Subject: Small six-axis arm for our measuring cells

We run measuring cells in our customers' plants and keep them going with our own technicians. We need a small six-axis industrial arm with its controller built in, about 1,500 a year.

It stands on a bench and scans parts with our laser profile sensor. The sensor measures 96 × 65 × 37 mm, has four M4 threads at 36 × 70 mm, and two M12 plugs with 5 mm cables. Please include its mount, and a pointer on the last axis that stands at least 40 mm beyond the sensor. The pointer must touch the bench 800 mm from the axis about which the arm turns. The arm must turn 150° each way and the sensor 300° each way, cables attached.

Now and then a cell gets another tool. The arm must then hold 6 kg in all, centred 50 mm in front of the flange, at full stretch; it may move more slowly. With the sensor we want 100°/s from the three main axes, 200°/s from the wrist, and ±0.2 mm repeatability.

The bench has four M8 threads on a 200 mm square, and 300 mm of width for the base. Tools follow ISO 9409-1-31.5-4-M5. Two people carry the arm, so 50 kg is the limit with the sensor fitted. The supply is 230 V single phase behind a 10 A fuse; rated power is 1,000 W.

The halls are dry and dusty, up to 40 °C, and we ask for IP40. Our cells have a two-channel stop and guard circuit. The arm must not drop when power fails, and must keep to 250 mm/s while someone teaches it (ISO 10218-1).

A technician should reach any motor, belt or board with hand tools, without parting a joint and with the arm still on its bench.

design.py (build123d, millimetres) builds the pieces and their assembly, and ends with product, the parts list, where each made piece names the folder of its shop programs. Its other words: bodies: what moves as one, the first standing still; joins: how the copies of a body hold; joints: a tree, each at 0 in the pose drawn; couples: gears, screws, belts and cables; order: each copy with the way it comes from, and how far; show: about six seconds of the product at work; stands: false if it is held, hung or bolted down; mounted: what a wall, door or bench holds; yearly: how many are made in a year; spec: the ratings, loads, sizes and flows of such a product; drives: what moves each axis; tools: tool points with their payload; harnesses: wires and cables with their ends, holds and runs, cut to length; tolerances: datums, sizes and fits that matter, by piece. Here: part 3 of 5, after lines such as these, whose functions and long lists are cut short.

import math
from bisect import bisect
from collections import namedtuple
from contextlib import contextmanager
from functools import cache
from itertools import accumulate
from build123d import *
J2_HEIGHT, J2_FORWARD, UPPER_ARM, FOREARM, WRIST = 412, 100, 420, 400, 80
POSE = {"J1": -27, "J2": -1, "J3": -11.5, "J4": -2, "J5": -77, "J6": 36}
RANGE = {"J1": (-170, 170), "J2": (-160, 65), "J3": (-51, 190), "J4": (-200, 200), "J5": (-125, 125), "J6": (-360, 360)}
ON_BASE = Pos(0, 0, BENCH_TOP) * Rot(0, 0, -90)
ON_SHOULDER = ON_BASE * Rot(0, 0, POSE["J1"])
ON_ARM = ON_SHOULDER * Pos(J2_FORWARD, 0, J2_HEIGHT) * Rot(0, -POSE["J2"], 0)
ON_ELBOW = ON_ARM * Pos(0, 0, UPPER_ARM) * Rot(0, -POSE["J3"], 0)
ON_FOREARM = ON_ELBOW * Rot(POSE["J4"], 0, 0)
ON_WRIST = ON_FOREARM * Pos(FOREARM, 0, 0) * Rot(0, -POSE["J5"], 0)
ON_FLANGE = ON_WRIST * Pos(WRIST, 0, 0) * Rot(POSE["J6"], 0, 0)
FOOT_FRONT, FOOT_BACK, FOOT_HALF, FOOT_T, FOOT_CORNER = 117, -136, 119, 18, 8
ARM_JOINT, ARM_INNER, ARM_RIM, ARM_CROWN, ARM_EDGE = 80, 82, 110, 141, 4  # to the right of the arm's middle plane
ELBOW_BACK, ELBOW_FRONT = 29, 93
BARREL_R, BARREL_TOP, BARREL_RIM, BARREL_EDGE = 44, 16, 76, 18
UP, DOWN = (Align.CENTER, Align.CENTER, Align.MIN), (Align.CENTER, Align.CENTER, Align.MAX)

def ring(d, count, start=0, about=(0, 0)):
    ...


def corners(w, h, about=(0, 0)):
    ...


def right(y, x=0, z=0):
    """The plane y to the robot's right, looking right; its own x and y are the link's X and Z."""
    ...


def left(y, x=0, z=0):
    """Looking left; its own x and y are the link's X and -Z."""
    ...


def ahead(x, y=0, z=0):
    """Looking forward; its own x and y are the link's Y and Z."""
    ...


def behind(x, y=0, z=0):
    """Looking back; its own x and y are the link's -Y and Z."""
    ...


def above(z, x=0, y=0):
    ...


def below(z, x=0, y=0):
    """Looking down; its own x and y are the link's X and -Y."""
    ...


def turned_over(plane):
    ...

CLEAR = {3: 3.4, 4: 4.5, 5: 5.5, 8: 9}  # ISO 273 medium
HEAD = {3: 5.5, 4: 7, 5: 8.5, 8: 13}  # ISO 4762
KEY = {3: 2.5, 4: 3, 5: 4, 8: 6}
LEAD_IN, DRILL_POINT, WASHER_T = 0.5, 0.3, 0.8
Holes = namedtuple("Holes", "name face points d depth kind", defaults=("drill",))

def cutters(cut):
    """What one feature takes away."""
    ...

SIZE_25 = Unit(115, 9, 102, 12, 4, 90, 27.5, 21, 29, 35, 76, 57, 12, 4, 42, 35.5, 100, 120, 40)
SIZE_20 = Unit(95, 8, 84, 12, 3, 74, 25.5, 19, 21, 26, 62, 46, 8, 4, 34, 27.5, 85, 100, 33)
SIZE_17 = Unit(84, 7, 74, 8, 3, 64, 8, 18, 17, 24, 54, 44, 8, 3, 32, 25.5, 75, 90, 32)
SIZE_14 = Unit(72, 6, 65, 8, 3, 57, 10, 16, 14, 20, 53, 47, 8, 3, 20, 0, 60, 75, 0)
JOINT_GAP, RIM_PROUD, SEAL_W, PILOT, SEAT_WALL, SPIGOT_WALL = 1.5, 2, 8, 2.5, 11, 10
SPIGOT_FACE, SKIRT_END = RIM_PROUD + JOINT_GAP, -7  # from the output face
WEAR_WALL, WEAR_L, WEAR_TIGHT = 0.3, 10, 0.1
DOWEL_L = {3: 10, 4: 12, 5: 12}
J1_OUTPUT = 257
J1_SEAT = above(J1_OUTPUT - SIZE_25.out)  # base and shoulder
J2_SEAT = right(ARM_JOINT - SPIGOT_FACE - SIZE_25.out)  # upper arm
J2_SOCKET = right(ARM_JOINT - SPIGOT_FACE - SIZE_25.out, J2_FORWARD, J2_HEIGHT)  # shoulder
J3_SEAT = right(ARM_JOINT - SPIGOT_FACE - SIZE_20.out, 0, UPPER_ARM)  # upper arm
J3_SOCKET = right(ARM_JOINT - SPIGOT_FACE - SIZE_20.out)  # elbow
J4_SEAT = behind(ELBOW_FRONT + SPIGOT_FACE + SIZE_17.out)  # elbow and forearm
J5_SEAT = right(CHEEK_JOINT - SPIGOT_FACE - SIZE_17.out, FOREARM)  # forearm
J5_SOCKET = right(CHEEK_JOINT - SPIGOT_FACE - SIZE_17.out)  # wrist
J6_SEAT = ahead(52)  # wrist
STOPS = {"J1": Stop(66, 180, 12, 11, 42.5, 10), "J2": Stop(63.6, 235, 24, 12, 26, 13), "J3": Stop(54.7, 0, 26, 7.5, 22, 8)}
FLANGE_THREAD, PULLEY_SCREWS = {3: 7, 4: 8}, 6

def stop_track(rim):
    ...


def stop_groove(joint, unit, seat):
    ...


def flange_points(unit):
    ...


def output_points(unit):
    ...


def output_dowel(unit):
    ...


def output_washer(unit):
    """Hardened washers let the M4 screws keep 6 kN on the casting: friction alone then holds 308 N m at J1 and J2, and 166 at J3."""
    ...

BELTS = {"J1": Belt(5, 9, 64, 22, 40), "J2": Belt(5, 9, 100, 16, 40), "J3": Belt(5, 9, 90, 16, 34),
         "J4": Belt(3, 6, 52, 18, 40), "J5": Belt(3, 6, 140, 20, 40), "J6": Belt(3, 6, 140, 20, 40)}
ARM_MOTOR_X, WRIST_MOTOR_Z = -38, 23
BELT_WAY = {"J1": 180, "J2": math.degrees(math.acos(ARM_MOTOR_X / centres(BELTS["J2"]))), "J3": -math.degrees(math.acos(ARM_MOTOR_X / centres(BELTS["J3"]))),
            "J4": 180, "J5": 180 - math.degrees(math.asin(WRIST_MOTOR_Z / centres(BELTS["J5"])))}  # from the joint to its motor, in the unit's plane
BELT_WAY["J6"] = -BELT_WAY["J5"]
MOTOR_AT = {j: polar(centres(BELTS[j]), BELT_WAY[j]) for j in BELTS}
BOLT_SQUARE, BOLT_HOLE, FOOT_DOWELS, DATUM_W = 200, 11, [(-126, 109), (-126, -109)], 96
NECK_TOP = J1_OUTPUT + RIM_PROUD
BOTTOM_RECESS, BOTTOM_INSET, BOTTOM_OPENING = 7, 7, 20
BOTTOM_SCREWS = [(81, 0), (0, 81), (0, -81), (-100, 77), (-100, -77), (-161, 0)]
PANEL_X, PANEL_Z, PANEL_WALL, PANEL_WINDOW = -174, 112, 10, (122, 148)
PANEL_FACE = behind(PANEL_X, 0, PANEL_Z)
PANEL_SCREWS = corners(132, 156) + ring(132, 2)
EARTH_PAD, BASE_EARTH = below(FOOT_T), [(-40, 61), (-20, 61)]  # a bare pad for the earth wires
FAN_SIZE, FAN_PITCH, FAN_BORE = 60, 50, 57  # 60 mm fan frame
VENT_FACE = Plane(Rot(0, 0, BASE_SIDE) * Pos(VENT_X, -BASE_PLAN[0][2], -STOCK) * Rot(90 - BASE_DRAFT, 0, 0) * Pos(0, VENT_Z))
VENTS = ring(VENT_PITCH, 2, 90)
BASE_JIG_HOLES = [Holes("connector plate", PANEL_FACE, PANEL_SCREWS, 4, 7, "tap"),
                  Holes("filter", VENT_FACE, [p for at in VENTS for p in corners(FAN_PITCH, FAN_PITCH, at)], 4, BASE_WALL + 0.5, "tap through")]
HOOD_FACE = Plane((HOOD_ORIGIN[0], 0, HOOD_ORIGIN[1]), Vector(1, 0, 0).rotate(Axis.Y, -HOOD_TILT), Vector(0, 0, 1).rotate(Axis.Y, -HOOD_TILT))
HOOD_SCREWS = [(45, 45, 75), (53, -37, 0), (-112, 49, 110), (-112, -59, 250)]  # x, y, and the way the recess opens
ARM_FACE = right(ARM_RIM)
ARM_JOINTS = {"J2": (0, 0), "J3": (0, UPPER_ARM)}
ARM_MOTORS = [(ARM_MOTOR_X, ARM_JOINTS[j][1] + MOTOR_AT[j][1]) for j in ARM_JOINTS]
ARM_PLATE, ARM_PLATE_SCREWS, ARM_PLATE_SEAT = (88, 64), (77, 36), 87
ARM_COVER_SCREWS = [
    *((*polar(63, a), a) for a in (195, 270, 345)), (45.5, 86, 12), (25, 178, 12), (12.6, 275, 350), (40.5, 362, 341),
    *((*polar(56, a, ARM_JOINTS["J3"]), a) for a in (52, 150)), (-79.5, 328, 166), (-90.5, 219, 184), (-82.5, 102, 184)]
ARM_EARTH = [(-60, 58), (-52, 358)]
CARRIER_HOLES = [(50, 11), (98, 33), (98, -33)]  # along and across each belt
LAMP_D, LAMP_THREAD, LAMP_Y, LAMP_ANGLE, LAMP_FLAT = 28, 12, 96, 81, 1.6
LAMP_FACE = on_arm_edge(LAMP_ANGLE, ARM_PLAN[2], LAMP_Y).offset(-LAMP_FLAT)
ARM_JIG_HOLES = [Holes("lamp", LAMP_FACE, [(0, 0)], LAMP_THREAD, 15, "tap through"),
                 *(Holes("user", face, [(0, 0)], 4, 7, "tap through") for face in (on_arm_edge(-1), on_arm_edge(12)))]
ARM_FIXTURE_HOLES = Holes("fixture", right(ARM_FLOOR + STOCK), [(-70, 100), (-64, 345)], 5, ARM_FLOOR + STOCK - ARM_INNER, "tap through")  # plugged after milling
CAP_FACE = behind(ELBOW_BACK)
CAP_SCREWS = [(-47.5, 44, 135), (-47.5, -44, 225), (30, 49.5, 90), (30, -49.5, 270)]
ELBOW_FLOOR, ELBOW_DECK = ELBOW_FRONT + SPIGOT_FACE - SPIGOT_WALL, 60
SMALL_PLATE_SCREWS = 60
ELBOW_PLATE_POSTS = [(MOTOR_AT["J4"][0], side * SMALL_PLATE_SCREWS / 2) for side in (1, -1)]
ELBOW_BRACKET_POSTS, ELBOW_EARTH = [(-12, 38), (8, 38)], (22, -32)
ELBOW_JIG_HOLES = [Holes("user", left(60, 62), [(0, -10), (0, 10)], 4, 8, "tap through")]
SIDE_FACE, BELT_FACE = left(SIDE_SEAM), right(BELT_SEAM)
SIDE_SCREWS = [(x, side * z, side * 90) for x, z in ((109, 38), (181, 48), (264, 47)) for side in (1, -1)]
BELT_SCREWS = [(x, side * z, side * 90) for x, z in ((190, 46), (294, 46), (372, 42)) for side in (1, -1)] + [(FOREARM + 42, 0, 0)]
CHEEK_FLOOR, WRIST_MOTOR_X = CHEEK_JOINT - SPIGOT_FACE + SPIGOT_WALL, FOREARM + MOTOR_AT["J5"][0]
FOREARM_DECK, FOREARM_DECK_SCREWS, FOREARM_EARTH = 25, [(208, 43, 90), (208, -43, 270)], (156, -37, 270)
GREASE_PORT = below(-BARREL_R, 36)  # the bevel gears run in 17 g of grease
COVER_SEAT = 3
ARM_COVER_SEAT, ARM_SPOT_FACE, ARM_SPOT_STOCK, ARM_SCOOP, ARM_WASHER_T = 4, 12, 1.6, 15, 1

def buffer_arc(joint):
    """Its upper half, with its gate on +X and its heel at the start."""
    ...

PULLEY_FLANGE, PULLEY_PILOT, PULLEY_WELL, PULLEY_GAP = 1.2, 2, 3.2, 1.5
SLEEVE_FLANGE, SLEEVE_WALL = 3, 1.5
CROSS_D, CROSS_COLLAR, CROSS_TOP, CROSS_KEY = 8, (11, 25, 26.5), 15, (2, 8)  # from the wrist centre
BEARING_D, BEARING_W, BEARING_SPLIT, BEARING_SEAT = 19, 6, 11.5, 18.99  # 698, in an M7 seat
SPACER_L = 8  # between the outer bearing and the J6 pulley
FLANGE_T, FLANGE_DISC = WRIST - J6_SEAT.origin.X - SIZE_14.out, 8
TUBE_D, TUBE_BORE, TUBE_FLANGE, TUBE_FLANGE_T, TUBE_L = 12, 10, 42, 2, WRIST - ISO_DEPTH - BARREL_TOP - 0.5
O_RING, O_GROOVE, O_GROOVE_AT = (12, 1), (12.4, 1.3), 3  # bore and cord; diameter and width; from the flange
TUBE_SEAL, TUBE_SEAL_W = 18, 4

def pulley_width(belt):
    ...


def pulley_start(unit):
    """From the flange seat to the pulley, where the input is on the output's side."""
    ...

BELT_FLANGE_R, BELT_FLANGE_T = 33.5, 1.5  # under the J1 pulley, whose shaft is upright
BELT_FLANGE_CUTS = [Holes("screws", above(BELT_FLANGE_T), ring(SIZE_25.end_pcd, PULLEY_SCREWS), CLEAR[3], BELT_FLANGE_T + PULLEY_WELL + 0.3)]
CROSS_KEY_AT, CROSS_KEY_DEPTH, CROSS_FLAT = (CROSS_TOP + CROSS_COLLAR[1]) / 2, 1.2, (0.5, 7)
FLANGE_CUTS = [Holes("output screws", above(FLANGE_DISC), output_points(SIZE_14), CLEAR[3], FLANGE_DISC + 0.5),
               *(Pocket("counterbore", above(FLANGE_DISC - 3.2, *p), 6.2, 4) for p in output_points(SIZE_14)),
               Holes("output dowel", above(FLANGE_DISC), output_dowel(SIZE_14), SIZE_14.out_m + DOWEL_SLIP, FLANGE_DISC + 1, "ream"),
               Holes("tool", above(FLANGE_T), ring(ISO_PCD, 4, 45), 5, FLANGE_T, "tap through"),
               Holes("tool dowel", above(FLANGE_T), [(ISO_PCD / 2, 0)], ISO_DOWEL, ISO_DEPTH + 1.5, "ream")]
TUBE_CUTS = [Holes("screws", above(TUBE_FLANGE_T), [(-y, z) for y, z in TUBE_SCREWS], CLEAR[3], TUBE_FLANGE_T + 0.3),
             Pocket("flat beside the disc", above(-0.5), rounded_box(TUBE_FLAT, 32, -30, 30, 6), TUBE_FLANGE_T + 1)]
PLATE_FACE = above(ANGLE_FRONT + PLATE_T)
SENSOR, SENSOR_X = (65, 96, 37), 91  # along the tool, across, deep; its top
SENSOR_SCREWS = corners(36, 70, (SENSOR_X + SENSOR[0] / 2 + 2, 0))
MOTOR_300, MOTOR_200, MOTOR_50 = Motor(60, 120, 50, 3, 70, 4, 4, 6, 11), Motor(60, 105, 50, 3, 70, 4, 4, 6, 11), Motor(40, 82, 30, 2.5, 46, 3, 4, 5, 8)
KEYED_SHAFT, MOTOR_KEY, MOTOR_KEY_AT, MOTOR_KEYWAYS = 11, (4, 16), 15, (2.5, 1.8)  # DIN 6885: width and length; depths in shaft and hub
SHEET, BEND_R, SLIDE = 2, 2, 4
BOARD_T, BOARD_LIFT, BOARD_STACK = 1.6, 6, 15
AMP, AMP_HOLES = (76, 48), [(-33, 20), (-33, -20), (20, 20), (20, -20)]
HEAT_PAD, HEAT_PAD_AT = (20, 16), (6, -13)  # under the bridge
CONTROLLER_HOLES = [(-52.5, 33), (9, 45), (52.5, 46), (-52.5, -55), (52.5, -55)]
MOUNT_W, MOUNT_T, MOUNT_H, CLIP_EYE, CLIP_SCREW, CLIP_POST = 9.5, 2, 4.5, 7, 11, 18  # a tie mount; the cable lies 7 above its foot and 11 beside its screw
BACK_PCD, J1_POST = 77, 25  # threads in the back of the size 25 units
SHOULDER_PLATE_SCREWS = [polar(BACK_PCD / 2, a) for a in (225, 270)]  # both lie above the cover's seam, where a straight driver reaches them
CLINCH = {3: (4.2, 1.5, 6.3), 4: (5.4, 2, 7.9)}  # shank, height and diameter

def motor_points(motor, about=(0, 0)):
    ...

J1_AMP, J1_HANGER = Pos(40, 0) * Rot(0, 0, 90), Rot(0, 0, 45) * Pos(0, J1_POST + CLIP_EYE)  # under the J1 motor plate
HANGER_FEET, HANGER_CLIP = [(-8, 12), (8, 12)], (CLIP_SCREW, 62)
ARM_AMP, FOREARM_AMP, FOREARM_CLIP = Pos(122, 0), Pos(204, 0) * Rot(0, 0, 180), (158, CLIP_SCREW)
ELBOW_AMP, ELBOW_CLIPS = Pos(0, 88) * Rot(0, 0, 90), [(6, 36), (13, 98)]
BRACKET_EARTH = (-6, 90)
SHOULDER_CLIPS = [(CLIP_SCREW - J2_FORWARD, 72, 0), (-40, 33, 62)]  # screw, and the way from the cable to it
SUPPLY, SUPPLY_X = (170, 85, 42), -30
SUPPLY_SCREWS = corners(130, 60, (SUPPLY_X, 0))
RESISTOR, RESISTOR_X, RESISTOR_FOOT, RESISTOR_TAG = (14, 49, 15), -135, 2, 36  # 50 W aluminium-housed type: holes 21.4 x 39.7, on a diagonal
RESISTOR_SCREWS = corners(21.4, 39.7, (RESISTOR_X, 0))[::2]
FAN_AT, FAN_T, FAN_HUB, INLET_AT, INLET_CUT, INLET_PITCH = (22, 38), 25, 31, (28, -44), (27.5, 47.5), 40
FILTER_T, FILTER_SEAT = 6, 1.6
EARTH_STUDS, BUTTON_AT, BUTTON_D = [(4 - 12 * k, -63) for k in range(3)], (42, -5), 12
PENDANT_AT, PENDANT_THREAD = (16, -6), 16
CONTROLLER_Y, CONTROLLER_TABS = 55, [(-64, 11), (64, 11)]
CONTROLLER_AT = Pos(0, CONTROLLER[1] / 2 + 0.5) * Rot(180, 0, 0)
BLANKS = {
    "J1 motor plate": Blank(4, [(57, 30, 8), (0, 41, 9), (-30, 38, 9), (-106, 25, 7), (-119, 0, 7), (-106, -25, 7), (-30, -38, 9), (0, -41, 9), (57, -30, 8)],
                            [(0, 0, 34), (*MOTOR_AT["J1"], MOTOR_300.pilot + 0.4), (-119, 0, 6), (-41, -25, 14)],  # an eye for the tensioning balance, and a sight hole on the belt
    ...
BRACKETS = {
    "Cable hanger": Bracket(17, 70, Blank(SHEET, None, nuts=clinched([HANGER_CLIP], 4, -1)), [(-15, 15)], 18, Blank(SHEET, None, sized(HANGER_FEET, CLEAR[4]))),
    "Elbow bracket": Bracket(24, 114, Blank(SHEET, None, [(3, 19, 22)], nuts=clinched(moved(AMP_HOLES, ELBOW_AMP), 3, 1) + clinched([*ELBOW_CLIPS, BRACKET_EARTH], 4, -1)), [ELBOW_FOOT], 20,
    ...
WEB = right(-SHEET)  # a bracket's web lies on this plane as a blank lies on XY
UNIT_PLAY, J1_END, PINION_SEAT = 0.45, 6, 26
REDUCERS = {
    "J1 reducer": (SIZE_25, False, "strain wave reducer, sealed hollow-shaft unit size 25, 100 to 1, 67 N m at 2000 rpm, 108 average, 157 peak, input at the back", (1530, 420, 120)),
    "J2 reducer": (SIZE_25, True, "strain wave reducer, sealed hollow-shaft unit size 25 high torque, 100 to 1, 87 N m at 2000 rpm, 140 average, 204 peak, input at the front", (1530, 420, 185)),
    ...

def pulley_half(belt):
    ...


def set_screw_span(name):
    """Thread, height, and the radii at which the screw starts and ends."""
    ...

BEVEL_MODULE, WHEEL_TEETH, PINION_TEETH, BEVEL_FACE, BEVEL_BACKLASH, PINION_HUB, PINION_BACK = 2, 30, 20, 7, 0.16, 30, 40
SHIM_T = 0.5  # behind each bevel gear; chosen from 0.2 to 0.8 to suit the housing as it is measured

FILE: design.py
def bevel_gear(teeth, mate, bore, hub, front, back):
    """Straight teeth of 20 degrees; the cone's apex is the origin and the gear lies below it."""
    r, drop, m = teeth * BEVEL_MODULE / 2, mate * BEVEL_MODULE / 2, BEVEL_MODULE
    cone = math.hypot(r, drop)
    heel, up, toe = Vector(r, 0, -drop), Vector(drop, 0, r) / cone, 1 - BEVEL_FACE / cone
    virtual, pressure = r * cone / drop, math.radians(20)
    flank = []
    for height in (-1.25 * m, -0.6 * m, 0, 0.6 * m, 1.2 * m):
        roll = math.acos(min(1, virtual * math.cos(pressure) / (virtual + height)))
        turn = (math.pi * m / 2 + BEVEL_BACKLASH) / (2 * virtual) + math.tan(roll) - roll - math.tan(pressure) + pressure
        flank.append(((virtual + height) * math.cos(turn) - virtual, (virtual + height) * math.sin(turn)))
    sections = []
    for size in (1.1, toe - 0.06):
        a, b = ([(heel + up * h + Vector(0, side * w, 0)) * size for h, w in flank] for side in (1, -1))
        sections.append(Wire([Edge.make_spline(a), Edge.make_line(a[-1], b[-1]), Edge.make_spline(b[::-1]), Edge.make_line(b[0], a[0])]))
    gap, tip, root = Solid.make_loft(sections, ruled=True), heel + up * m, heel - up * 1.9 * m
    rim = [(p.X, p.Z) for p in (root, tip, tip * toe, root * toe)]
    with BuildPart() as gear:
        with BuildSketch(Plane.XZ):
            Polygon((bore / 2, root.Z), *rim, (bore / 2, root.Z * toe), align=None)
            with Locations((bore / 2, -back)):
                Rectangle((hub - bore) / 2, back - front, align=Align.MIN)
        revolve(axis=Axis.Z)
        add([gap.rotate(Axis.Z, 360 / teeth * (k + 0.5 * (teeth > mate))) for k in range(teeth)], mode=Mode.SUBTRACT)
    return gear.part


def make_bevel_wheel():
    with BuildPart() as wheel:
        add(bevel_gear(WHEEL_TEETH, PINION_TEETH, CROSS_D + 0.03, 18, CROSS_TOP, CROSS_COLLAR[1] - SHIM_T))
        with Locations((CROSS_D / 2, 0, 0)):  # DIN 6885 keyway
            Box(2, CROSS_KEY[0], 60, mode=Mode.SUBTRACT)
    return wheel.part


def make_bevel_pinion():
    m, z, _, end = set_screw_span("Bevel pinion")
    with BuildPart() as pinion:
        add(bevel_gear(PINION_TEETH, WHEEL_TEETH, SIZE_14.shaft, PINION_HUB, 31, PINION_BACK - SHIM_T))
        with Locations(ahead(0, 0, z)):
            Cylinder(m / 2 + 0.03, end + 1, align=UP, mode=Mode.SUBTRACT)
    return pinion.part


def make_key():
    with BuildPart() as key:
        with BuildSketch(ahead(CROSS_D / 2 - CROSS_KEY_DEPTH, 0, CROSS_KEY_AT)):
            SlotOverall(CROSS_KEY[1], CROSS_KEY[0], rotation=90)
        extrude(amount=CROSS_KEY[0])
    return key.part


def lip_seal(unit):
    """Form A of DIN 3760 in a narrow width. Its rubber coat is 0.3 over the bore; its lip is drawn as it sits."""
    r, outer = unit.seal_in / 2 + WEAR_WALL * (unit is not SIZE_14), (unit.seal_out + 0.3) / 2
    with BuildPart() as seal:
        with BuildSketch(Plane.XZ):
            Polygon((outer - 1.6, 0), (outer, 0), (outer, SEAL_W), (r + 0.8, SEAL_W), (r, 2), (r + 0.8, 1), (r + 2.4, 1), (r + 2.4, SEAL_W - 1.6), (outer - 1.6, SEAL_W - 1.6), align=None)
        revolve(axis=Axis.Z)
    return seal.part


def make_tube_seal():
    """A narrow lip seal whose open side faces the grease; its lip is drawn as it sits."""
    r, outer, w = TUBE_D / 2, (TUBE_SEAL + 0.2) / 2, TUBE_SEAL_W
    with BuildPart() as seal:
        with BuildSketch(Plane.XZ):
            Polygon((outer - 1, 0), (outer, 0), (outer, w), (r + 0.5, w), (r, 1.2), (r + 0.4, 0.5), (r + 1.2, 0.5), (r + 1.2, w - 1), (outer - 1, w - 1), align=None)
        revolve(axis=Axis.Z)
    return seal.part


def make_tube_o_ring():
    with BuildPart() as o_ring:
        Torus((O_GROOVE[0] + O_RING[1]) / 2, O_RING[1] / 2)
    return o_ring.part


def wear_sleeve(unit):
    """Its free end tapers, to lead the lip on."""
    r, bore = unit.seal_in / 2, (unit.seal_in - WEAR_TIGHT) / 2
    with BuildPart() as band:
        with BuildSketch(Plane.XZ):
            Polygon((bore, 0), (r + WEAR_WALL, 0), (r + WEAR_WALL, WEAR_L - 0.8), (r + 0.1, WEAR_L), (bore, WEAR_L), align=None)
        revolve(axis=Axis.Z)
    return band.part


# ---------------------------------------------------------------- bought fasteners and electrics
FLATS, LOCK_WASHER_T, RING_TONGUE_T = {3: 5.5, 4: 7, BUTTON_D: 14, PENDANT_THREAD: 19}, 0.8, 0.8
BUTTON_L, BUTTON_PITCH, BUTTON_NUT = 20, 0.75, 3
PENDANT_L, PENDANT_NOSE, PENDANT_PITCH, PENDANT_GRIP = 10, 13, 1.5, 8  # M12 A-coded, IEC 61076-2-101
SENSOR_SOCKETS, SOCKET_H, PLUG_NUT, PLUG_L = [(11, 20), (34, 20)], 8, 17, 30  # across and deep
HOLDER_EYE, HOLDER_BORE, HOLDER_TOP, HOLDER_RISE = 29, 11.5, 40, 22  # the strap leads the cables off at a slope, away from the link
LAMP_H, LAMP_STEM = 9, 18
SUPPLY_SOCKETS = {"mains": (right(SUPPLY[1] / 2, -95, 22), 12.4, 9), "output": (left(SUPPLY[1] / 2, -95, 20), 14.4, 10.2)}  # mouth, wide, high
INLET_TABS = {"L": (-7, -10), "N": (7, -10), "PE": (0, -17)}

def tube(bore, outside, length):
    with BuildPart() as part:
        with BuildSketch():
            Circle(outside / 2)
            Circle(bore / 2, mode=Mode.SUBTRACT)
        extrude(amount=length)
    return part.part


def cap_screw(m, length):
    with BuildPart() as screw:
        Cylinder(HEAD[m] / 2, m, align=UP)
        chamfer(screw.edges().sort_by(Axis.Z)[-1], m / 10)
        Cylinder(m / 2, length, align=DOWN)
        chamfer(screw.edges().sort_by(Axis.Z)[0], min(0.12 * m, 0.6))
        with BuildSketch(above(m)):
            RegularPolygon(KEY[m] / 2, 6, major_radius=False)
        extrude(amount=-0.55 * m, mode=Mode.SUBTRACT)
    return screw.part


def make_earth_lock_washer():
    """DIN 6797 A 4.3."""
    with BuildPart() as washer:
        with BuildSketch():
            Circle(4)
            Circle(2.15, mode=Mode.SUBTRACT)
            with PolarLocations(4, 8):
                Rectangle(2, 1, mode=Mode.SUBTRACT)
        extrude(amount=LOCK_WASHER_T)
    return washer.part


def make_earth_stud():
    with BuildPart() as stud:
        Cylinder(2, 12, align=UP)
    return stud.part


def hex_nut(m, height):
    with BuildPart() as nut:
        with BuildSketch():
            RegularPolygon(FLATS[m] / 2, 6, major_radius=False)
            Circle(m / 2, mode=Mode.SUBTRACT)
        extrude(amount=height)
    return nut.part


def make_earth_nut():
    return hex_nut(4, 3.2)


def make_lock_nut():
    return hex_nut(4, 5)


def clinch_nut(m):
    shank, height, across = CLINCH[m]
    with BuildPart() as nut:
        Cylinder(across / 2, height, align=UP)
        Cylinder(shank / 2, 0.9, align=DOWN)
        Hole(m / 2)
    return nut.part


def standoff_depth(m, length):
    return min(length - (m - 1) / 2, 2 * m)


def standoff_stud(m, length):
    return 4 if (m, length) == (3, BOARD_LIFT) else 2 * m


def standoff(m, length):
    with BuildPart() as post:
        with BuildSketch():
            RegularPolygon(FLATS[m] / 2, 6, major_radius=False)
        extrude(amount=length)
        Cylinder(m / 2, standoff_stud(m, length), align=DOWN)
        with Locations((0, 0, length)):
            Cylinder(m / 2, standoff_depth(m, length), align=DOWN, mode=Mode.SUBTRACT)
    return post.part


def dowel(d):
    with BuildPart() as pin:
        Cylinder(d / 2, DOWEL_L[d], align=UP)
        chamfer(pin.edges().filter_by(GeomType.CIRCLE), d / 10)
    return pin.part


def make_plug_screw():
    with BuildPart() as plug:
        Cylinder(2.5, 5, align=DOWN)
        chamfer(plug.edges().sort_by(Axis.Z)[0], 0.6)
        with BuildSketch():
            RegularPolygon(1.25, 6, major_radius=False)
        extrude(amount=-2, mode=Mode.SUBTRACT)
    return plug.part


def make_user_plug():
    with BuildPart() as plug:
        Cylinder(2, 4, align=DOWN)
        chamfer(plug.edges().sort_by(Axis.Z)[0], 0.5)
        with BuildSketch():
            RegularPolygon(1, 6, major_radius=False)
        extrude(amount=-1.5, mode=Mode.SUBTRACT)
    return plug.part


def make_tie_mount():
    with BuildPart() as mount:
        with BuildSketch():
            with Locations((CLIP_SCREW, 0)):
                Circle(MOUNT_W / 2)
                Rectangle(CLIP_SCREW, MOUNT_W, align=(Align.MAX, Align.CENTER))
                Circle(2.2, mode=Mode.SUBTRACT)
        extrude(amount=MOUNT_T)
        Box(5, MOUNT_W, MOUNT_H, align=UP)
        Box(10, 5, MOUNT_H - 1.7, align=UP, mode=Mode.SUBTRACT)  # the tie passes under the bridge
    return mount.part


def make_heat_pad():
    with BuildPart() as pad:
        with Locations(HEAT_PAD_AT):
            Box(*HEAT_PAD, BOARD_LIFT, align=UP)
    return pad.part


def make_brake_button():
    """Its cap lies below the bezel, so that it isn't pressed by chance."""
    with BuildPart() as button:
        Cylinder(BUTTON_D / 2, BUTTON_L, align=DOWN)
        Cylinder(BUTTON_D / 2 + 1.5, 3, align=UP)
        with Locations((0, 0, 3)):
            Hole(4.5, 1.5)
    return button.part


def make_pendant_socket():
    with BuildPart() as socket:
        with BuildSketch():
            RegularPolygon(FLATS[PENDANT_THREAD] / 2, 6, major_radius=False)
        extrude(amount=3)
        Cylinder(PENDANT_THREAD / 2, PENDANT_L, align=DOWN)
        Cylinder(7.5, PENDANT_NOSE, align=UP)
        with Locations((0, 0, PENDANT_NOSE)):
            Hole(6, PENDANT_GRIP)
    return socket.part


def make_bypass_plug():
    with BuildPart() as cap:
        with BuildSketch(Plane.XZ):
            Polygon((0, -PENDANT_GRIP), (6, -PENDANT_GRIP), (6, 1), (7.5, 1), (7.5, 9), (7, 9), (6.5, 24), (0, 24), align=None)
        revolve(axis=Axis.Z)
        fillet(cap.edges().sort_by(Axis.Z)[-1], 2)
    return cap.part


SUPPLY_CUTS = [Holes("feet", below(0), SUPPLY_SCREWS, 4, 5, "tap")]


def make_power_supply():
    with BuildPart() as case:
        with Locations((SUPPLY_X, 0, 0)):
            Box(*SUPPLY, align=UP)
        with BuildSketch(above(SUPPLY[2], SUPPLY_X)):  # louvres
            with GridLocations(10, 0, 15, 1):
                SlotOverall(56, 4, rotation=90)
        extrude(amount=-1, mode=Mode.SUBTRACT)
        for mouth, w, h in SUPPLY_SOCKETS.values():
            with BuildSketch(mouth):
                Rectangle(w, h)
            extrude(amount=10, mode=Mode.SUBTRACT)
        add(cutters(*SUPPLY_CUTS), mode=Mode.SUBTRACT)
    return case.part


def make_braking_resistor():
    with BuildPart() as resistor:
        with Locations((RESISTOR_X, 0, 0)):
            Box(*RESISTOR, align=UP)
        fillet(resistor.edges().filter_by(Axis.Y).group_by(Axis.Z)[-1], 4)
        with BuildSketch():
            with Locations(*RESISTOR_SCREWS):
                Rectangle(8, 9)
                Circle(1.6, mode=Mode.SUBTRACT)
        extrude(amount=RESISTOR_FOOT)
        with BuildSketch(left(0, RESISTOR_X, RESISTOR[2] / 2)):  # solder tags
            Rectangle(4, 1)
        extrude(amount=RESISTOR_TAG, both=True)
    return resistor.part


THERMAL_SWITCH = (6, 15, 3.5)


def make_thermal_switch():
    with BuildPart() as switch:
        Box(*THERMAL_SWITCH, align=UP)
        fillet(switch.edges().filter_by(Axis.Y), 0.8)
    return switch.part


def make_mains_inlet():
    """IEC 60320 C14, with fuse drawer and switch."""
    with BuildPart() as inlet:
        with BuildSketch():
            RectangleRounded(31, 51.5, 2)
            SlotCenterToCenter(INLET_PITCH, 10)
            with Locations(*ring(INLET_PITCH, 2)):
                Circle(CLEAR[3] / 2, mode=Mode.SUBTRACT)
        extrude(amount=3)
        with BuildSketch():
            RectangleRounded(INLET_CUT[0] - 0.5, INLET_CUT[1] - 0.5, 2)
        extrude(amount=-20)
        with BuildSketch(above(3, 0, -13.5)) as mouth:
            Rectangle(24, 16)
            chamfer(mouth.vertices().group_by(Axis.Y)[0], 4.5)
        extrude(amount=-17, mode=Mode.SUBTRACT)
        with Locations(*[(x, y, -14) for x, y in INLET_TABS.values()]):
            Box(2, 4, 14, align=UP)
            Box(0.8, 4.8, 14, align=DOWN)
        with Locations((0, 0.3, 3)):
            Box(22, 7, 1, align=UP)
        with Locations(Pos(0, 14, 3) * Rot(0, 9, 0)):
            Box(19, 12, 6)
    return inlet.part


def make_fan_frame():
    with BuildPart() as frame:
        with BuildSketch():
            RectangleRounded(FAN_SIZE, FAN_SIZE, 4)
            Circle(FAN_BORE / 2, mode=Mode.SUBTRACT)
            with Locations(*corners(FAN_PITCH, FAN_PITCH)):
                Circle(2.15, mode=Mode.SUBTRACT)
        extrude(amount=FAN_T)
        with BuildSketch():  # motor and struts
            Circle(FAN_HUB / 2)
            with PolarLocations((FAN_HUB + FAN_BORE) / 4, 3):
                Rectangle((FAN_BORE - FAN_HUB) / 2 + 1.5, 3.8)
        extrude(amount=3)
    return frame.part


def make_fan_rotor():
    with BuildPart() as rotor:
        with Locations((0, 0, 3.4)):
            Cylinder(FAN_HUB / 2, FAN_T - 4, align=UP)
        with Locations((0, 0, FAN_T / 2 + 1.4)):
            with PolarLocations(FAN_HUB / 2 + 4.3, 7):
                Box(13.6, 1, 20, rotation=(38, 0, 0))
    return rotor.part


def make_air_filter():
    with BuildPart() as guard:
        with BuildSketch():
            RectangleRounded(FAN_SIZE, FAN_SIZE, 4)
        extrude(amount=FILTER_T)
        chamfer(guard.edges().group_by(Axis.Z)[-1], 0.6)
        with BuildSketch():
            with GridLocations(0, 5, 1, 11):
                Rectangle(FAN_BORE, 3.8)
            Circle(FAN_BORE / 2, mode=Mode.INTERSECT)
            Rectangle(1.6, FAN_BORE, mode=Mode.SUBTRACT)
        extrude(amount=FILTER_T, mode=Mode.SUBTRACT)
        with Locations(*[(*p, FILTER_T) for p in corners(FAN_PITCH, FAN_PITCH)]):
            CounterBoreHole(CLEAR[4] / 2, HEAD[4] / 2 + 0.4, FILTER_T - FILTER_SEAT)
    return guard.part


def make_lamp():
    with BuildPart() as lamp:
        with BuildSketch(Plane.XZ):
            with BuildLine():
                Polyline((0, LAMP_H), (0, -LAMP_STEM), (LAMP_THREAD / 2, -LAMP_STEM), (LAMP_THREAD / 2, 0), (LAMP_D / 2, 0), (LAMP_D / 2, 2))
                TangentArc((0, LAMP_H), (LAMP_D / 2, 2), tangent=(1, 0))
            make_face()
        revolve(axis=Axis.Z)
    return lamp.part


SENSOR_CUTS = [Holes("mount", below(PLATE_FACE.origin.Z), SENSOR_SCREWS, 4, 6, "tap")]


def make_sensor():
    (long, wide, deep), back = SENSOR, PLATE_FACE.origin.Z
    front = above(back + deep, SENSOR_X + long / 2)
    with BuildPart() as case:
        with BuildSketch(ahead(SENSOR_X, 0, back + deep / 2)):
            RectangleRounded(wide, deep, 2)
        extrude(amount=long)
        with BuildSketch(ahead(SENSOR_X + 8, 0, back + deep / 2), ahead(SENSOR_X + long - 4, 0, back + deep / 2)):  # seams of the end caps
            Rectangle(wide, deep)
            RectangleRounded(wide - 1, deep - 1, 2, mode=Mode.SUBTRACT)
        extrude(amount=0.6, mode=Mode.SUBTRACT)
        with BuildSketch(front):  # control panel
            with Locations((1, 20)):
                RectangleRounded(42, 48, 3)
        extrude(amount=-0.6, mode=Mode.SUBTRACT)
        with BuildSketch(front):  # display, and the sunk screws of the top cap
            with Locations((3, 18)):
                Rectangle(11, 21)
            with Locations(*[(4 - long / 2, y) for y in (-44, 0, 9, 34, 44)]):
                Circle(1.6)
        extrude(amount=-1.6, mode=Mode.SUBTRACT)
        with BuildSketch(front.offset(-0.6)):  # keys
            with Locations((-8, 35), (2, 35), (12, 35)):
                Circle(3)
        extrude(amount=1.2)
        with BuildSketch(ahead(SENSOR_X + long, 0, back + deep / 2)):  # laser and camera windows
            with Locations((-28, 0), (26, 0)):
                RectangleRounded(26, 24, 3)
        extrude(amount=-1, mode=Mode.SUBTRACT)
        with BuildSketch(ahead(SENSOR_X, 0, back)):  # M12 sockets
            with Locations(*SENSOR_SOCKETS):
                Circle(6)
        extrude(amount=-SOCKET_H)
        add(cutters(*SENSOR_CUTS), mode=Mode.SUBTRACT)
    return case.part


def make_plug_nut():
    with BuildPart() as nut:
        with BuildSketch(Plane.XZ):
            Polygon((6, 0), (7.5, 0), (7.5, 6), (6.8, 7), (6.8, 10), (7.5, 11), (7.5, PLUG_NUT + 6), (0, PLUG_NUT + 6), (0, SOCKET_H - 1), (6, SOCKET_H - 1), align=None)
        revolve(axis=Axis.Z)
    return nut.part


def make_plug_body():
    with BuildPart() as body:
        with Locations((0, 0, PLUG_NUT + 6)):
            Cylinder(7.3, PLUG_L, align=UP)
        fillet(body.edges().sort_by(Axis.Z)[-1], 3)
    return body.part


def make_cable_holder():
    with BuildPart() as holder:
        with BuildSketch(Plane.YZ):
            with Locations((0, HOLDER_TOP)):
                RectangleRounded(HOLDER_BORE + 4.5, 28, 3, align=(Align.CENTER, Align.MAX))
            Rectangle(12, HOLDER_EYE, align=(Align.CENTER, Align.MIN))
        extrude(amount=5, both=True)
        with Locations((0, 0, HOLDER_EYE)):
            Cylinder(HOLDER_BORE / 2, 20, rotation=(0, 90 - HOLDER_RISE, 0), mode=Mode.SUBTRACT)
        Cylinder(10, 8, align=UP)
        Cylinder(2, 7, align=DOWN)
    return holder.part


# ---------------------------------------------------------------- where each copy goes, in the order of assembly
LINKS = {"base": ON_BASE, "shoulder": ON_SHOULDER, "upper arm": ON_ARM, "elbow": ON_ELBOW, "forearm": ON_FOREARM, "wrist": ON_WRIST, "flange": ON_FLANGE}
PLACE, BODIES, ORDER, JOINS, JOINTS, COUPLES, PART = {}, {name: [] for name in LINKS}, [], [], [], [], {}
BENCH = [ORDER]  # the last list takes the next steps
OVER = Rot(180, 0, 0)


def on(link, plane):
    return LINKS[link] * plane.location


def point(place, *at):
    return (place * Pos(*at)).position


def way(place, *direction):
    return point(place, *(direction or (0, 0, 1))) - place.position


def copy_of(piece, body, place):
    name = f"{piece}-{sum(n.rpartition('-')[0] == piece for n in PLACE) + 1}"
    PLACE[name] = place
    BODIES.setdefault(body, []).append(name)
    return name


def step(names, come, travel=40):
    BENCH[-1].append({"put": names, "path": come} if isinstance(come, list) else {"put": names, "from": come, "travel": travel} if BENCH[-1] else {"put": names})
    return names


def put(piece, body, *places, come=None, travel=40):
    """Copies come in down their own Z axis, unless another way is given."""
    return step([copy_of(piece, body, p) for p in places], come or way(places[0]), travel)[0]


@contextmanager
def aside(name, come, travel=120):
    BENCH.append([])
    yield
    steps = BENCH.pop()
    BENCH[-1].append({"group": name, "steps": steps})
    step(["@" + name], come, travel)


def put_sheet(piece, body, place):
    """A sheet piece and the nuts that are pressed into it."""
    sheet = put(piece, body, place)
    for blank, face in [(BLANKS[piece], place)] if piece in BLANKS else [(BRACKETS[piece].web, place * WEB.location), (BRACKETS[piece].feet, place)]:
        for m, side in sorted({nut[2:] for nut in blank.nuts}):
            seats = [face * (Pos(*nut[:2], blank.t) if side > 0 else Pos(*nut[:2]) * OVER) for nut in blank.nuts if nut[2:] == (m, side)]
            JOINS.extend([nut, sheet, "press"] for nut in step([copy_of(f"Clinch nut M{m}", body, seat) for seat in seats], way(seats[0]), 5))
    return sheet


# Screws are class 12.9, zinc flake coated, on washers of 300 HV. All but the earth screws are set with thread locker, which is not listed as a join
def screw(body, m, length, face, points, washer=0, room=3):
    if washer:
        put(f"Washer M{m}", body, *[face * Pos(*p[:2]) for p in points], travel=room + 7)
    return put(f"Screw M{m}x{length}", body, *[face * Pos(*p[:2], washer) for p in points], travel=length + room)


def hinge(name, parent, child, place, **more):
    JOINTS.append({"name": name, "type": "hinge", "on": parent, "moves": child, "at": place.position, "axis": way(place), **more})


def axis(name, parent, child, place, **more):
    hinge(name, parent, child, place, range=[limit - POSE[name] for limit in RANGE[name]], **more)


def set_reducer(joint, name, seat, holder, driven, driven_seat, ratio):
    """holder carries the housing and driven the output; the input turns on the link that carries the motor.
    Where that link is bolted to the output, the ratio is one more than the unit's."""
    front, turn = REDUCERS[name][1], on(driven, driven_seat)
    parts = [copy_of(f"{name} housing", holder, seat), copy_of(f"{name} output", driven, turn), copy_of(f"{name} input", f"{joint} input", turn if front else seat)]
    PART[f"{joint} reducer"] = step(parts, way(seat), 90)
    pin_output(joint, REDUCERS[name][0], driven)
    hinge(f"{joint} input", driven if front else holder, f"{joint} input", seat)
    COUPLES.append({"follows": f"{joint} input", "drive": joint, "ratio": ratio, "between": [parts[2], parts[0 if front else 1]], "unit": True})


def close_socket(unit, seat, body, casting, rim=None):
    rim = rim or unit.out + RIM_PROUD
    screw(body, unit.m, {4: 16, 3: 14 if unit is SIZE_20 else 12}[unit.m], seat * Pos(0, 0, unit.flange), flange_points(unit))
    JOINS.append([put(f"Seal {unit.seal_in}", body, seat * Pos(0, 0, rim - SEAL_W)), casting, "press"])


def line_bore(piece, unit, body, face):
    put(piece, body, face, travel=80)
    screw(body, 3, 8, face * Pos(0, 0, SLEEVE_FLANGE), ring(unit.sleeve_pcd, 3))


def press_sleeve(unit, link, seat, casting):
    JOINS.append([put(f"Wear sleeve {unit.seal_in}", link, on(link, turned_over(seat.offset(unit.out + SPIGOT_FACE)))), casting, "press"])


def set_buffers(joint, piece, groove, link, casting):
    middle, heel = on(link, groove.floor.offset(STOPS[joint].high / 2)), buffer_arc(joint).start
    for place in (Rot(0, 0, groove.start - heel), Rot(0, 0, groove.start + groove.sweep + heel) * OVER):
        JOINS.append([put(piece, link, middle * place, come=way(middle)), casting, "press"])


def pin_output(joint, unit, body):
    output = PART[f"{joint} reducer"][1]
    JOINS.append([put(f"Output dowel {unit.out_m}", body, PLACE[output] * Pos(*output_dowel(unit)[0], unit.out - DOWEL_L[unit.out_m] / 2)), output, "press"])


def bolt_output(unit, seat, body):
    screw(body, unit.out_m, 16, seat * Pos(0, 0, unit.out + SPIGOT_WALL - output_washer(unit)), output_points(unit), output_washer(unit))


def set_pulley(joint, piece, unit, place):
    """Returns the middle of the belt's plane."""
    body, width = f"{joint} input", pulley_width(BELTS[joint])
    PART[f"{joint} pulley"] = put(piece, body, place)
    screw(body, 3, 10 if width > 10 else 8, place * Pos(0, 0, width - PULLEY_WELL), ring(unit.end_pcd, PULLEY_SCREWS))
    return place * Pos(0, 0, width / 2)


MOTORS = {"Motor 300 W": MOTOR_300, "Motor 200 W": MOTOR_200, "Motor 50 W": MOTOR_50}


def motor_unit(joint, body, name, face, plate, plate_place, belt_plane, hub_out):
    motor, rotor, belt = MOTORS[name], f"{joint} motor", BELTS[joint]
    put(plate, body, plate_place)
    PART[rotor] = step([copy_of(name, body, face), copy_of(f"{name} shaft", rotor, face)], -way(face))
    screw(body, motor.m, motor.flange + BLANKS[plate].t, face * Pos(0, 0, -motor.flange) * OVER, motor_points(motor))
    if motor.shaft == KEYED_SHAFT:
        put("Motor key", rotor, face, come=way(face, 1, 0, 0), travel=10)
    pulley, place = f"Pulley {belt.pitch}M {belt.small}", face * Pos(0, 0, (belt_plane.position - face.position).dot(way(face))) * (Pos() if hub_out else OVER)
    PART[f"{joint} motor pulley"] = step([copy_of(pulley, rotor, place), copy_of(f"{pulley} set screw", rotor, place)], way(face))[0]
    hinge(rotor, body, rotor, face)


def set_belt(joint, piece, body, plane):
    PART[f"{joint} belt"] = put(piece, body, plane * Rot(0, 0, BELT_WAY[joint]))


def set_clip(name, body, foot, post, turn):
    """A tie mount on a hexagon post; turn is the way from the cable to the screw."""
    put(f"Post M4x{post}", body, foot, travel=10)
    top = foot * Pos(0, 0, post)
    PART[name] = put("Tie mount", body, top * Rot(0, 0, turn) * Pos(-CLIP_SCREW, 0, 0), travel=10)
    screw(body, 4, 8, top * Pos(0, 0, MOUNT_T), [(0, 0)], WASHER_T)


def set_board(name, piece, body, foot, holes, lift=BOARD_LIFT, last=True, come=None):
    put(f"Post M3x{lift}", body, *[foot * Pos(*p) for p in holes], travel=10)
    PART[name] = put(piece, body, foot * Pos(0, 0, lift), come=come, travel=30)
    top = foot * Pos(0, 0, lift + BOARD_T)
    if last:
        screw(body, 3, 6, top, holes)
    return top


def fit_base():
    seat, back = on("base", J1_SEAT), on("base", J1_SEAT) * Pos(0, 0, -SIZE_25.depth) * OVER
    axis("J1", "base", "shoulder", on("base", above(J1_OUTPUT)))
    base = put("Base", "base", ON_BASE)
    set_reducer("J1", "J1 reducer", seat, "base", "shoulder", J1_SEAT, -100)
    close_socket(SIZE_25, seat, "base", base)
    track = stop_track(above(NECK_TOP))
    set_buffers("J1", "J1 buffer", track, "base", base)
    put("Stop dog", "base", on("base", track.floor))
    line_bore("Large sleeve", SIZE_25, "shoulder", on("shoulder", above(J1_OUTPUT)))
    pulley, width = back * Pos(0, 0, J1_END - PULLEY_PILOT), pulley_width(BELTS["J1"])
    PART["J1 pulley"], belt = put("Large pulley", "J1 input", pulley), pulley * Pos(0, 0, width / 2 + 0.6)
    set_belt("J1", "J1 belt", "base", belt)
    put("Belt flange", "J1 input", pulley * Pos(0, 0, width))
    screw("J1 input", 3, 16, pulley * Pos(0, 0, width + BELT_FLANGE_T), BELT_FLANGE_CUTS[0].points)
    put(f"Post M4x{J1_POST}", "base", *[back * Pos(*p) for p in ring(BACK_PCD, 4)])
    plate = back * Pos(0, 0, J1_POST)
    under = plate * Pos(0, 0, BLANKS["J1 motor plate"].t)
    with aside("J1 motor unit", way(back), 230):
        motor_unit("J1", "base", "Motor 300 W", under * Pos(*MOTOR_AT["J1"]) * OVER * Rot(0, 0, -90), "J1 motor plate", plate, belt, False)
        with aside("cable hanger", way(under)):
            put_sheet("Cable hanger", "base", under * J1_HANGER)
        screw("base", 4, 6, under * J1_HANGER * Pos(0, 0, SHEET), HANGER_FEET)
        set_clip("base clip", "base", under * J1_HANGER * WEB.location * Pos(*HANGER_CLIP, SHEET), J1_POST, 0)
    screw("base", 4, 10, under, ring(BACK_PCD, 4), WASHER_T)
    JOINS.append([put("Heat pad", "base", under * J1_AMP), "J1 motor plate-1", "glue"])
    set_board("amp 1", "Amplifier board", "base", under * J1_AMP, AMP_HOLES, come=[way(under) * 100, way(under, -60, 0, 0), way(under) * 120])


def fit_shoulder():
    seat, back = on("shoulder", J2_SOCKET), on("shoulder", J2_SOCKET) * Pos(0, 0, -SIZE_25.depth) * OVER
    axis("J2", "shoulder", "upper arm", seat * Pos(0, 0, SIZE_25.out))
    with aside("shoulder", Vector(0, 0, 1)):
        shoulder = put("Shoulder", "shoulder", ON_SHOULDER)
        press_sleeve(SIZE_25, "shoulder", J1_SEAT, shoulder)
        with aside("J2 reducer", way(seat)):
            set_reducer("J2", "J2 reducer", seat, "shoulder", "upper arm", J2_SEAT, -101)
            line_bore("Large sleeve", SIZE_25, "shoulder", back)
        close_socket(SIZE_25, seat, "shoulder", shoulder)
    bolt_output(SIZE_25, on("shoulder", J1_SEAT), "shoulder")
    with aside("shoulder cable plate", [way(back) * 8, way(on("shoulder", HOOD_FACE)) * 200]):
        put_sheet("Shoulder cable plate", "shoulder", back)
        for k, (x, y, turn), post in zip((1, 2), SHOULDER_CLIPS, (CLIP_POST, 50)):
            set_clip(f"shoulder clip {k}", "shoulder", back * Pos(x, y, SHEET), post, turn)
    screw("shoulder", 4, 10, back * Pos(0, 0, SHEET), SHOULDER_PLATE_SCREWS, WASHER_T)


def fit_upper_arm():
    seat, out = on("elbow", J3_SOCKET), way(on("upper arm", ARM_FACE))
    axis("J3", "upper arm", "elbow", seat * Pos(0, 0, SIZE_20.out))
    with aside("upper arm", out, 200):
        arm = put("Upper arm", "upper arm", ON_ARM)
        for joint, unit, plane, buffer in (("J2", SIZE_25, J2_SEAT, "Arm buffer"), ("J3", SIZE_20, J3_SEAT, "Elbow buffer")):
            press_sleeve(unit, "upper arm", plane, arm)
            set_buffers(joint, buffer, stop_groove(joint, unit, plane), "upper arm", arm)
        put("Plug screw", "upper arm", *[on("upper arm", ARM_FIXTURE_HOLES.face) * Pos(*p, -1) for p in ARM_FIXTURE_HOLES.points])
    bolt_output(SIZE_25, on("upper arm", J2_SEAT), "upper arm")
    with aside("elbow", -out):
        elbow = put("Elbow", "elbow", ON_ELBOW)
        press_sleeve(SIZE_17, "elbow", J4_SEAT, elbow)
        with aside("J3 reducer", way(seat)):
            set_reducer("J3", "J3 reducer", seat, "elbow", "upper arm", J3_SEAT, 101)
            line_bore("Elbow sleeve", SIZE_20, "elbow", seat * Pos(0, 0, -SIZE_20.depth) * OVER)
        close_socket(SIZE_20, seat, "elbow", elbow)
    bolt_output(SIZE_20, on("upper arm", J3_SEAT), "upper arm")
    put("Lamp", "upper arm", on("upper arm", LAMP_FACE))
    drives = (("J2", SIZE_25, J2_SEAT, "Large pulley", "Motor 300 W", 90), ("J3", SIZE_20, J3_SEAT, "Elbow pulley", "Motor 200 W", -90))
    for (joint, unit, plane, pulley, motor, lead), at in zip(drives, ARM_MOTORS):
        belt, plate = set_pulley(joint, pulley, unit, on("upper arm", plane.offset(pulley_start(unit)))), on("upper arm", right(ARM_PLATE_SEAT, *at))
        with aside(f"{joint} motor unit", out, 170):
            motor_unit(joint, "upper arm", motor, plate * Rot(0, 0, lead), "Arm motor plate", plate, belt, True)
        set_belt(joint, f"{joint} belt", "upper arm", belt)
        screw("upper arm", 4, 12, plate * Pos(0, 0, BLANKS["Arm motor plate"].t), corners(*ARM_PLATE_SCREWS), WASHER_T)
        carrier = on("upper arm", right(ARM_RIM, *ARM_JOINTS[joint])) * Rot(0, 0, BELT_WAY[joint])
        with aside(f"{joint} carrier", out):
            sheet = put_sheet("Arm carrier", "upper arm", carrier)
        screw("upper arm", 4, 10, carrier * Pos(0, 0, SHEET), CARRIER_HOLES[1:])
        set_clip(f"{joint} arm clip", "upper arm", carrier * Pos(*CARRIER_HOLES[0], SHEET), 8, 90)
        JOINS.append([put("Heat pad", "upper arm", carrier * Pos(0, 0, SHEET) * ARM_AMP), sheet, "glue"])
        set_board(f"amp {joint[1]}", "Amplifier board", "upper arm", carrier * Pos(0, 0, SHEET) * ARM_AMP, AMP_HOLES)


def fit_elbow():
    seat, deck = on("forearm", J4_SEAT), on("elbow", behind(ELBOW_DECK))
    axis("J4", "elbow", "forearm", on("elbow", ahead(ELBOW_FRONT + SPIGOT_FACE)))
    with aside("forearm", -way(seat)):
        forearm = put("Forearm", "forearm", ON_FOREARM)
        press_sleeve(SIZE_17, "forearm", J5_SEAT, forearm)
        with aside("J4 reducer", way(seat)):
            set_reducer("J4", "Wrist reducer", seat, "forearm", "elbow", J4_SEAT, -51)
            line_bore("Forearm sleeve", SIZE_17, "forearm", seat * Pos(0, 0, -SIZE_17.depth) * OVER)
        close_socket(SIZE_17, seat, "forearm", forearm)
    bolt_output(SIZE_17, on("elbow", J4_SEAT), "elbow")
    belt, plate = set_pulley("J4", "Wrist pulley", SIZE_17, on("elbow", J4_SEAT.offset(pulley_start(SIZE_17)))), deck * Pos(*MOTOR_AT["J4"]) * Rot(0, 0, 90)
    thick = Pos(0, 0, BLANKS["J4 motor plate"].t)
    set_belt("J4", "J4 belt", "elbow", belt)
    with aside("J4 motor unit", way(deck)):
        motor_unit("J4", "elbow", "Motor 50 W", plate * thick * OVER * Rot(0, 0, 180), "J4 motor plate", plate, belt, False)
    screw("elbow", 4, 10, deck * thick, ELBOW_PLATE_POSTS, WASHER_T)
    bracket = ON_ELBOW * ELBOW_BRACKET
    web = bracket * WEB.location
    with aside("elbow bracket", way(deck)):
        put_sheet("Elbow bracket", "elbow", bracket)
        set_clip("elbow clip 1", "elbow", web * Pos(*ELBOW_CLIPS[0], SHEET), 8, 180)
        set_clip("elbow clip 2", "elbow", web * Pos(*ELBOW_CLIPS[1], SHEET), CLIP_POST, 0)
    screw("elbow", 4, 10, deck * Pos(0, 0, SHEET), ELBOW_BRACKET_POSTS, WASHER_T)
    set_board("amp 4", "Wrist amplifier board", "elbow", web * ELBOW_AMP * OVER, AMP_HOLES, BOARD_LIFT + 2)

def fit_wrist():
    seat, shaft, tool_seat = on("wrist", J5_SOCKET), on("wrist", right(0)), on("wrist", J6_SEAT)
    axis("J5", "forearm", "wrist", seat * Pos(0, 0, SIZE_17.out))
    axis("J6", "wrist", "flange", tool_seat * Pos(0, 0, SIZE_14.out))
    hinge("cross shaft", "wrist", "cross shaft", seat * Pos(0, 0, BEARING_W / 2 - SIZE_17.depth))

    def bearing(place, body, housing):
        inner, outer = step([copy_of("Bearing inner ring", "cross shaft", place), copy_of("Bearing outer ring", body, place)], way(place))
        JOINS.extend([[inner, "Cross shaft-1", "press"], [outer, housing, "press"]])

    with aside("wrist", -way(seat)):
        set_reducer("J5", "Wrist reducer", seat, "wrist", "forearm", J5_SEAT, 51)
        bearing(seat * Pos(0, 0, BEARING_W - SIZE_17.depth) * OVER, "wrist", PART["J5 reducer"][0])
        put("Cross shaft", "cross shaft", shaft, come=-way(seat), travel=90)
        bearing(seat * Pos(0, 0, pulley_start(SIZE_17) + PULLEY_PILOT - BEARING_W), "J5 input", PART["J5 reducer"][2])
        put("Wheel shim", "cross shaft", shaft * Pos(0, 0, CROSS_COLLAR[1]) * OVER)
        put("Key", "cross shaft", shaft, come=way(shaft, 1, 0, 0))
        wheel = put("Bevel wheel", "cross shaft", shaft * OVER)
        JOINS.append([wheel, "Cross shaft-1", "glue"])  # retaining compound; the key carries the torque and the collar the thrust
        housing = put("Wrist housing", "wrist", ON_WRIST, come=-way(seat), travel=80)
        close_socket(SIZE_17, seat, "wrist", housing)
        with aside("J6 reducer", way(tool_seat)):
            set_reducer("J6", "J6 reducer", tool_seat, "wrist", "flange", J6_SEAT.offset(-WRIST), -80)
            put("Pinion shim", "J6 input", on("wrist", behind(PINION_BACK)))
            pinion, _ = step([copy_of(piece, "J6 input", on("wrist", behind(0))) for piece in ("Bevel pinion", "Bevel pinion set screw")], -way(tool_seat))
        COUPLES.append({"follows": "cross shaft", "drive": "J6 input", "ratio": -PINION_TEETH / WHEEL_TEETH, "between": [wheel, pinion]})
        close_socket(SIZE_14, tool_seat, "wrist", housing, BARREL_RIM - J6_SEAT.origin.X)
        flange, top = on("flange", ahead(-FLANGE_T)), on("wrist", behind(BARREL_TOP))
        with aside("tool flange", way(flange), 40):
            disc = put("Tool flange", "flange", flange)
            JOINS.append([put("Tube seal", "flange", flange, come=-way(flange)), disc, "press"])
        screw("flange", 3, 10, flange * Pos(0, 0, FLANGE_CUTS[1].floor.origin.Z), output_points(SIZE_14))
        with aside("guide tube", way(top), 90):
            put("Guide tube", "wrist", top)
            put("Tube O-ring", "wrist", top * Pos(0, 0, -O_GROOVE_AT), come=-way(top), travel=TUBE_L)
        screw("wrist", 3, 6, top * Pos(0, 0, TUBE_FLANGE_T), TUBE_CUTS[0].points)
        put("Plug screw", "wrist", on("wrist", GREASE_PORT.offset(-0.2)))
    cheek = on("forearm", J5_SEAT)
    bolt_output(SIZE_17, cheek, "forearm")
    belts = {"J5": set_pulley("J5", "Wrist pulley", SIZE_17, cheek * Pos(0, 0, pulley_start(SIZE_17)))}
    belts["J6"] = belts["J5"] * Pos(0, 0, PULLEY_PILOT + SPACER_L + pulley_half(BELTS["J6"]) - pulley_width(BELTS["J5"]) / 2)
    for joint, side in (("J5", 1), ("J6", -1)):
        plate = on("forearm", right(CHEEK_FLOOR, WRIST_MOTOR_X, side * WRIST_MOTOR_Z))
        with aside(f"{joint} motor unit", way(plate)):
            motor_unit(joint, "forearm", "Motor 50 W", plate * Rot(0, 0, 180), "Wrist motor plate", plate, belts[joint], joint == "J5")
        screw("forearm", 4, 10, plate * Pos(0, 0, BLANKS["Wrist motor plate"].t), ring(SMALL_PLATE_SCREWS, 2), WASHER_T)
    set_belt("J5", "Wrist belt", "forearm", belts["J5"])
    put("Shaft spacer", "cross shaft", cheek * Pos(0, 0, pulley_start(SIZE_17) + PULLEY_PILOT))
    set_belt("J6", "Wrist belt", "forearm", belts["J6"])
    PART["J6 pulley"], _ = step([copy_of(piece, "cross shaft", belts["J6"] * Rot(0, 0, POSE["J5"])) for piece in ("Pulley 3M 40", "Pulley 3M 40 set screw")], way(cheek))
    deck = on("forearm", left(FOREARM_DECK))
    with aside("forearm carrier", way(deck)):
        put_sheet("Forearm carrier", "forearm", deck)
        set_clip("forearm clip", "forearm", deck * Pos(*FOREARM_CLIP) * OVER, CLIP_POST, -90)
    screw("forearm", 4, 10, deck * Pos(0, 0, SHEET), FOREARM_DECK_SCREWS, WASHER_T)
    lower = set_board("amp 5", "Wrist amplifier board", "forearm", deck * Pos(0, 0, SHEET) * FOREARM_AMP, AMP_HOLES, last=False)
    set_board("amp 6", "Wrist amplifier board", "forearm", lower, AMP_HOLES, BOARD_STACK)


# Each earth wire has a screw of its own, with a toothed washer on bare metal: link, face, place, and the way the wire leaves.
ELBOW_BRACKET = behind(ELBOW_DECK).location * Pos(Vector(ELBOW_BRACKET_POSTS[0]) - BRACKETS["Elbow bracket"].feet.holes[0][:2])
EARTH_POINTS = {"panel": ("base", EARTH_PAD, BASE_EARTH[0], 180), "base": ("base", EARTH_PAD, BASE_EARTH[1], 0),
                "J2": ("upper arm", ARM_FACE, ARM_EARTH[0], 10), "J3": ("upper arm", ARM_FACE, ARM_EARTH[1], -10),
                "elbow": ("elbow", behind(ELBOW_DECK), ELBOW_EARTH, 75), "J4": ("elbow", Plane(ELBOW_BRACKET * WEB.offset(SHEET).location), BRACKET_EARTH, 90),
                "forearm": ("forearm", left(FOREARM_DECK), FOREARM_EARTH[:2], 45)}


def fit_controller():
    floor, panel = on("base", below(BOTTOM_RECESS)), on("base", PANEL_FACE)
    outside = panel * Pos(0, 0, SHEET)
    with aside("controller", way(panel), 150):
        put_sheet("Connector plate", "base", panel)
        for at in EARTH_STUDS:
            JOINS.append([put("Earth stud", "base", outside * Pos(*at) * OVER, come=way(panel)), "Connector plate-1", "press"])
        put("Brake button", "base", outside * Pos(*BUTTON_AT))
        put("Brake button nut", "base", panel * Pos(*BUTTON_AT) * OVER)
        put("Pendant socket", "base", outside * Pos(*PENDANT_AT))
        put("Pendant socket nut", "base", panel * Pos(*PENDANT_AT) * OVER)
        put("Mains inlet", "base", outside * Pos(*INLET_AT))
        screw("base", 3, 8, outside * Pos(*INLET_AT, 3), ring(INLET_PITCH, 2))
        fan = panel * Pos(*FAN_AT) * OVER
        step([copy_of("Fan frame", "base", fan), copy_of("Fan rotor", "fan", fan)], way(fan))
        hinge("fan", "base", "fan", fan)
        put("Air filter", "base", outside * Pos(*FAN_AT))
        screw("base", 4, 35, outside * Pos(0, 0, FILTER_SEAT), corners(FAN_PITCH, FAN_PITCH, FAN_AT))
        put("Lock nut", "base", *[fan * Pos(*p, FAN_T) for p in corners(FAN_PITCH, FAN_PITCH)])
        put("Earth lock washer", "base", *[panel * Pos(*at) * OVER for at in EARTH_STUDS])
        put("Earth nut", "base", *[panel * Pos(*at, -LOCK_WASHER_T - RING_TONGUE_T) * OVER for at in EARTH_STUDS])
        bracket = on("base", Plane((PANEL_X, CONTROLLER_Y, PANEL_Z), (0, 0, 1), (1, 0, 0)))
        with aside("controller board", way(bracket)):
            put_sheet("Controller bracket", "base", bracket)
            set_board("controller", "Controller board", "base", bracket * WEB.location * CONTROLLER_AT, CONTROLLER_HOLES)
        screw("base", 4, 8, outside, [(y - CONTROLLER_Y, x) for x, y in CONTROLLER_TABS])
    screw("base", 4, 8, outside, PANEL_SCREWS)
    put("Air filter", "base", *[on("base", VENT_FACE) * Pos(*at) for at in VENTS])
    screw("base", 4, 10, on("base", VENT_FACE.offset(FILTER_SEAT)), BASE_JIG_HOLES[-1].points)
    put("Bypass plug", "base", outside * Pos(*PENDANT_AT, PENDANT_NOSE))
    for name, (link, face, at, _) in EARTH_POINTS.items():
        PART[f"{name} earth"] = put("Earth lock washer", link, on(link, face) * Pos(*at), travel=10)
        screw(link, 4, 8, on(link, face.offset(LOCK_WASHER_T + RING_TONGUE_T)), [at])
    with aside("supply", way(floor)):
        put_sheet("Bottom plate", "base", floor)
        put("Power supply", "base", floor * OVER)
        screw("base", 4, 6, floor * Pos(0, 0, SHEET), SUPPLY_SCREWS)
        put("Braking resistor", "base", floor * OVER)
        screw("base", 3, 6, floor * OVER * Pos(0, 0, RESISTOR_FOOT), RESISTOR_SCREWS)
        JOINS.append([put("Thermal switch", "base", floor * OVER * Pos(RESISTOR_X, 0, RESISTOR[2])), "Braking resistor-1", "glue"])
    screw("base", 4, 8, floor * Pos(0, 0, SHEET), BOTTOM_SCREWS)


def fit_covers():
    for link, holes in (("upper arm", ARM_JIG_HOLES[1]), ("upper arm", ARM_JIG_HOLES[2]), ("elbow", ELBOW_JIG_HOLES[0])):  # the user holes
        put("User plug", link, *[on(link, holes.face) * Pos(*p, -0.5) for p in holes.points])
    JOINS.append([put("Cap gasket", "elbow", ON_ELBOW, come=way(on("elbow", CAP_FACE)), travel=120), "Elbow-1", "glue"])
    JOINS.append([put("Side gasket", "forearm", ON_FOREARM, come=way(on("forearm", SIDE_FACE))), "Forearm-1", "glue"])
    for piece, link, face, screws, m in (("Shoulder cover", "shoulder", HOOD_FACE, HOOD_SCREWS, 4), ("Arm cover", "upper arm", ARM_FACE, ARM_COVER_SCREWS, 5),
                                                 ("Elbow cap", "elbow", CAP_FACE, CAP_SCREWS, 4), ("Side cover", "forearm", SIDE_FACE, SIDE_SCREWS, 3),
                                                 ("Belt cover", "forearm", BELT_FACE, BELT_SCREWS, 3)):
        seam = on(link, face)
        put(piece, link, seam, come=[way(seam) * 30, way(seam, 0, 200, 0)] if link == "shoulder" else None, travel=150)
        length, seat, washer = (14, ARM_COVER_SEAT, ARM_WASHER_T) if piece == "Arm cover" else (2 * m + 2, COVER_SEAT, 0)
        screw(link, m, length, seam * Pos(0, 0, seat), screws, washer, room=45)
    screw("base", 8, 30, on("base", above(FOOT_T)), corners(BOLT_SQUARE, BOLT_SQUARE), 1.6, room=220)
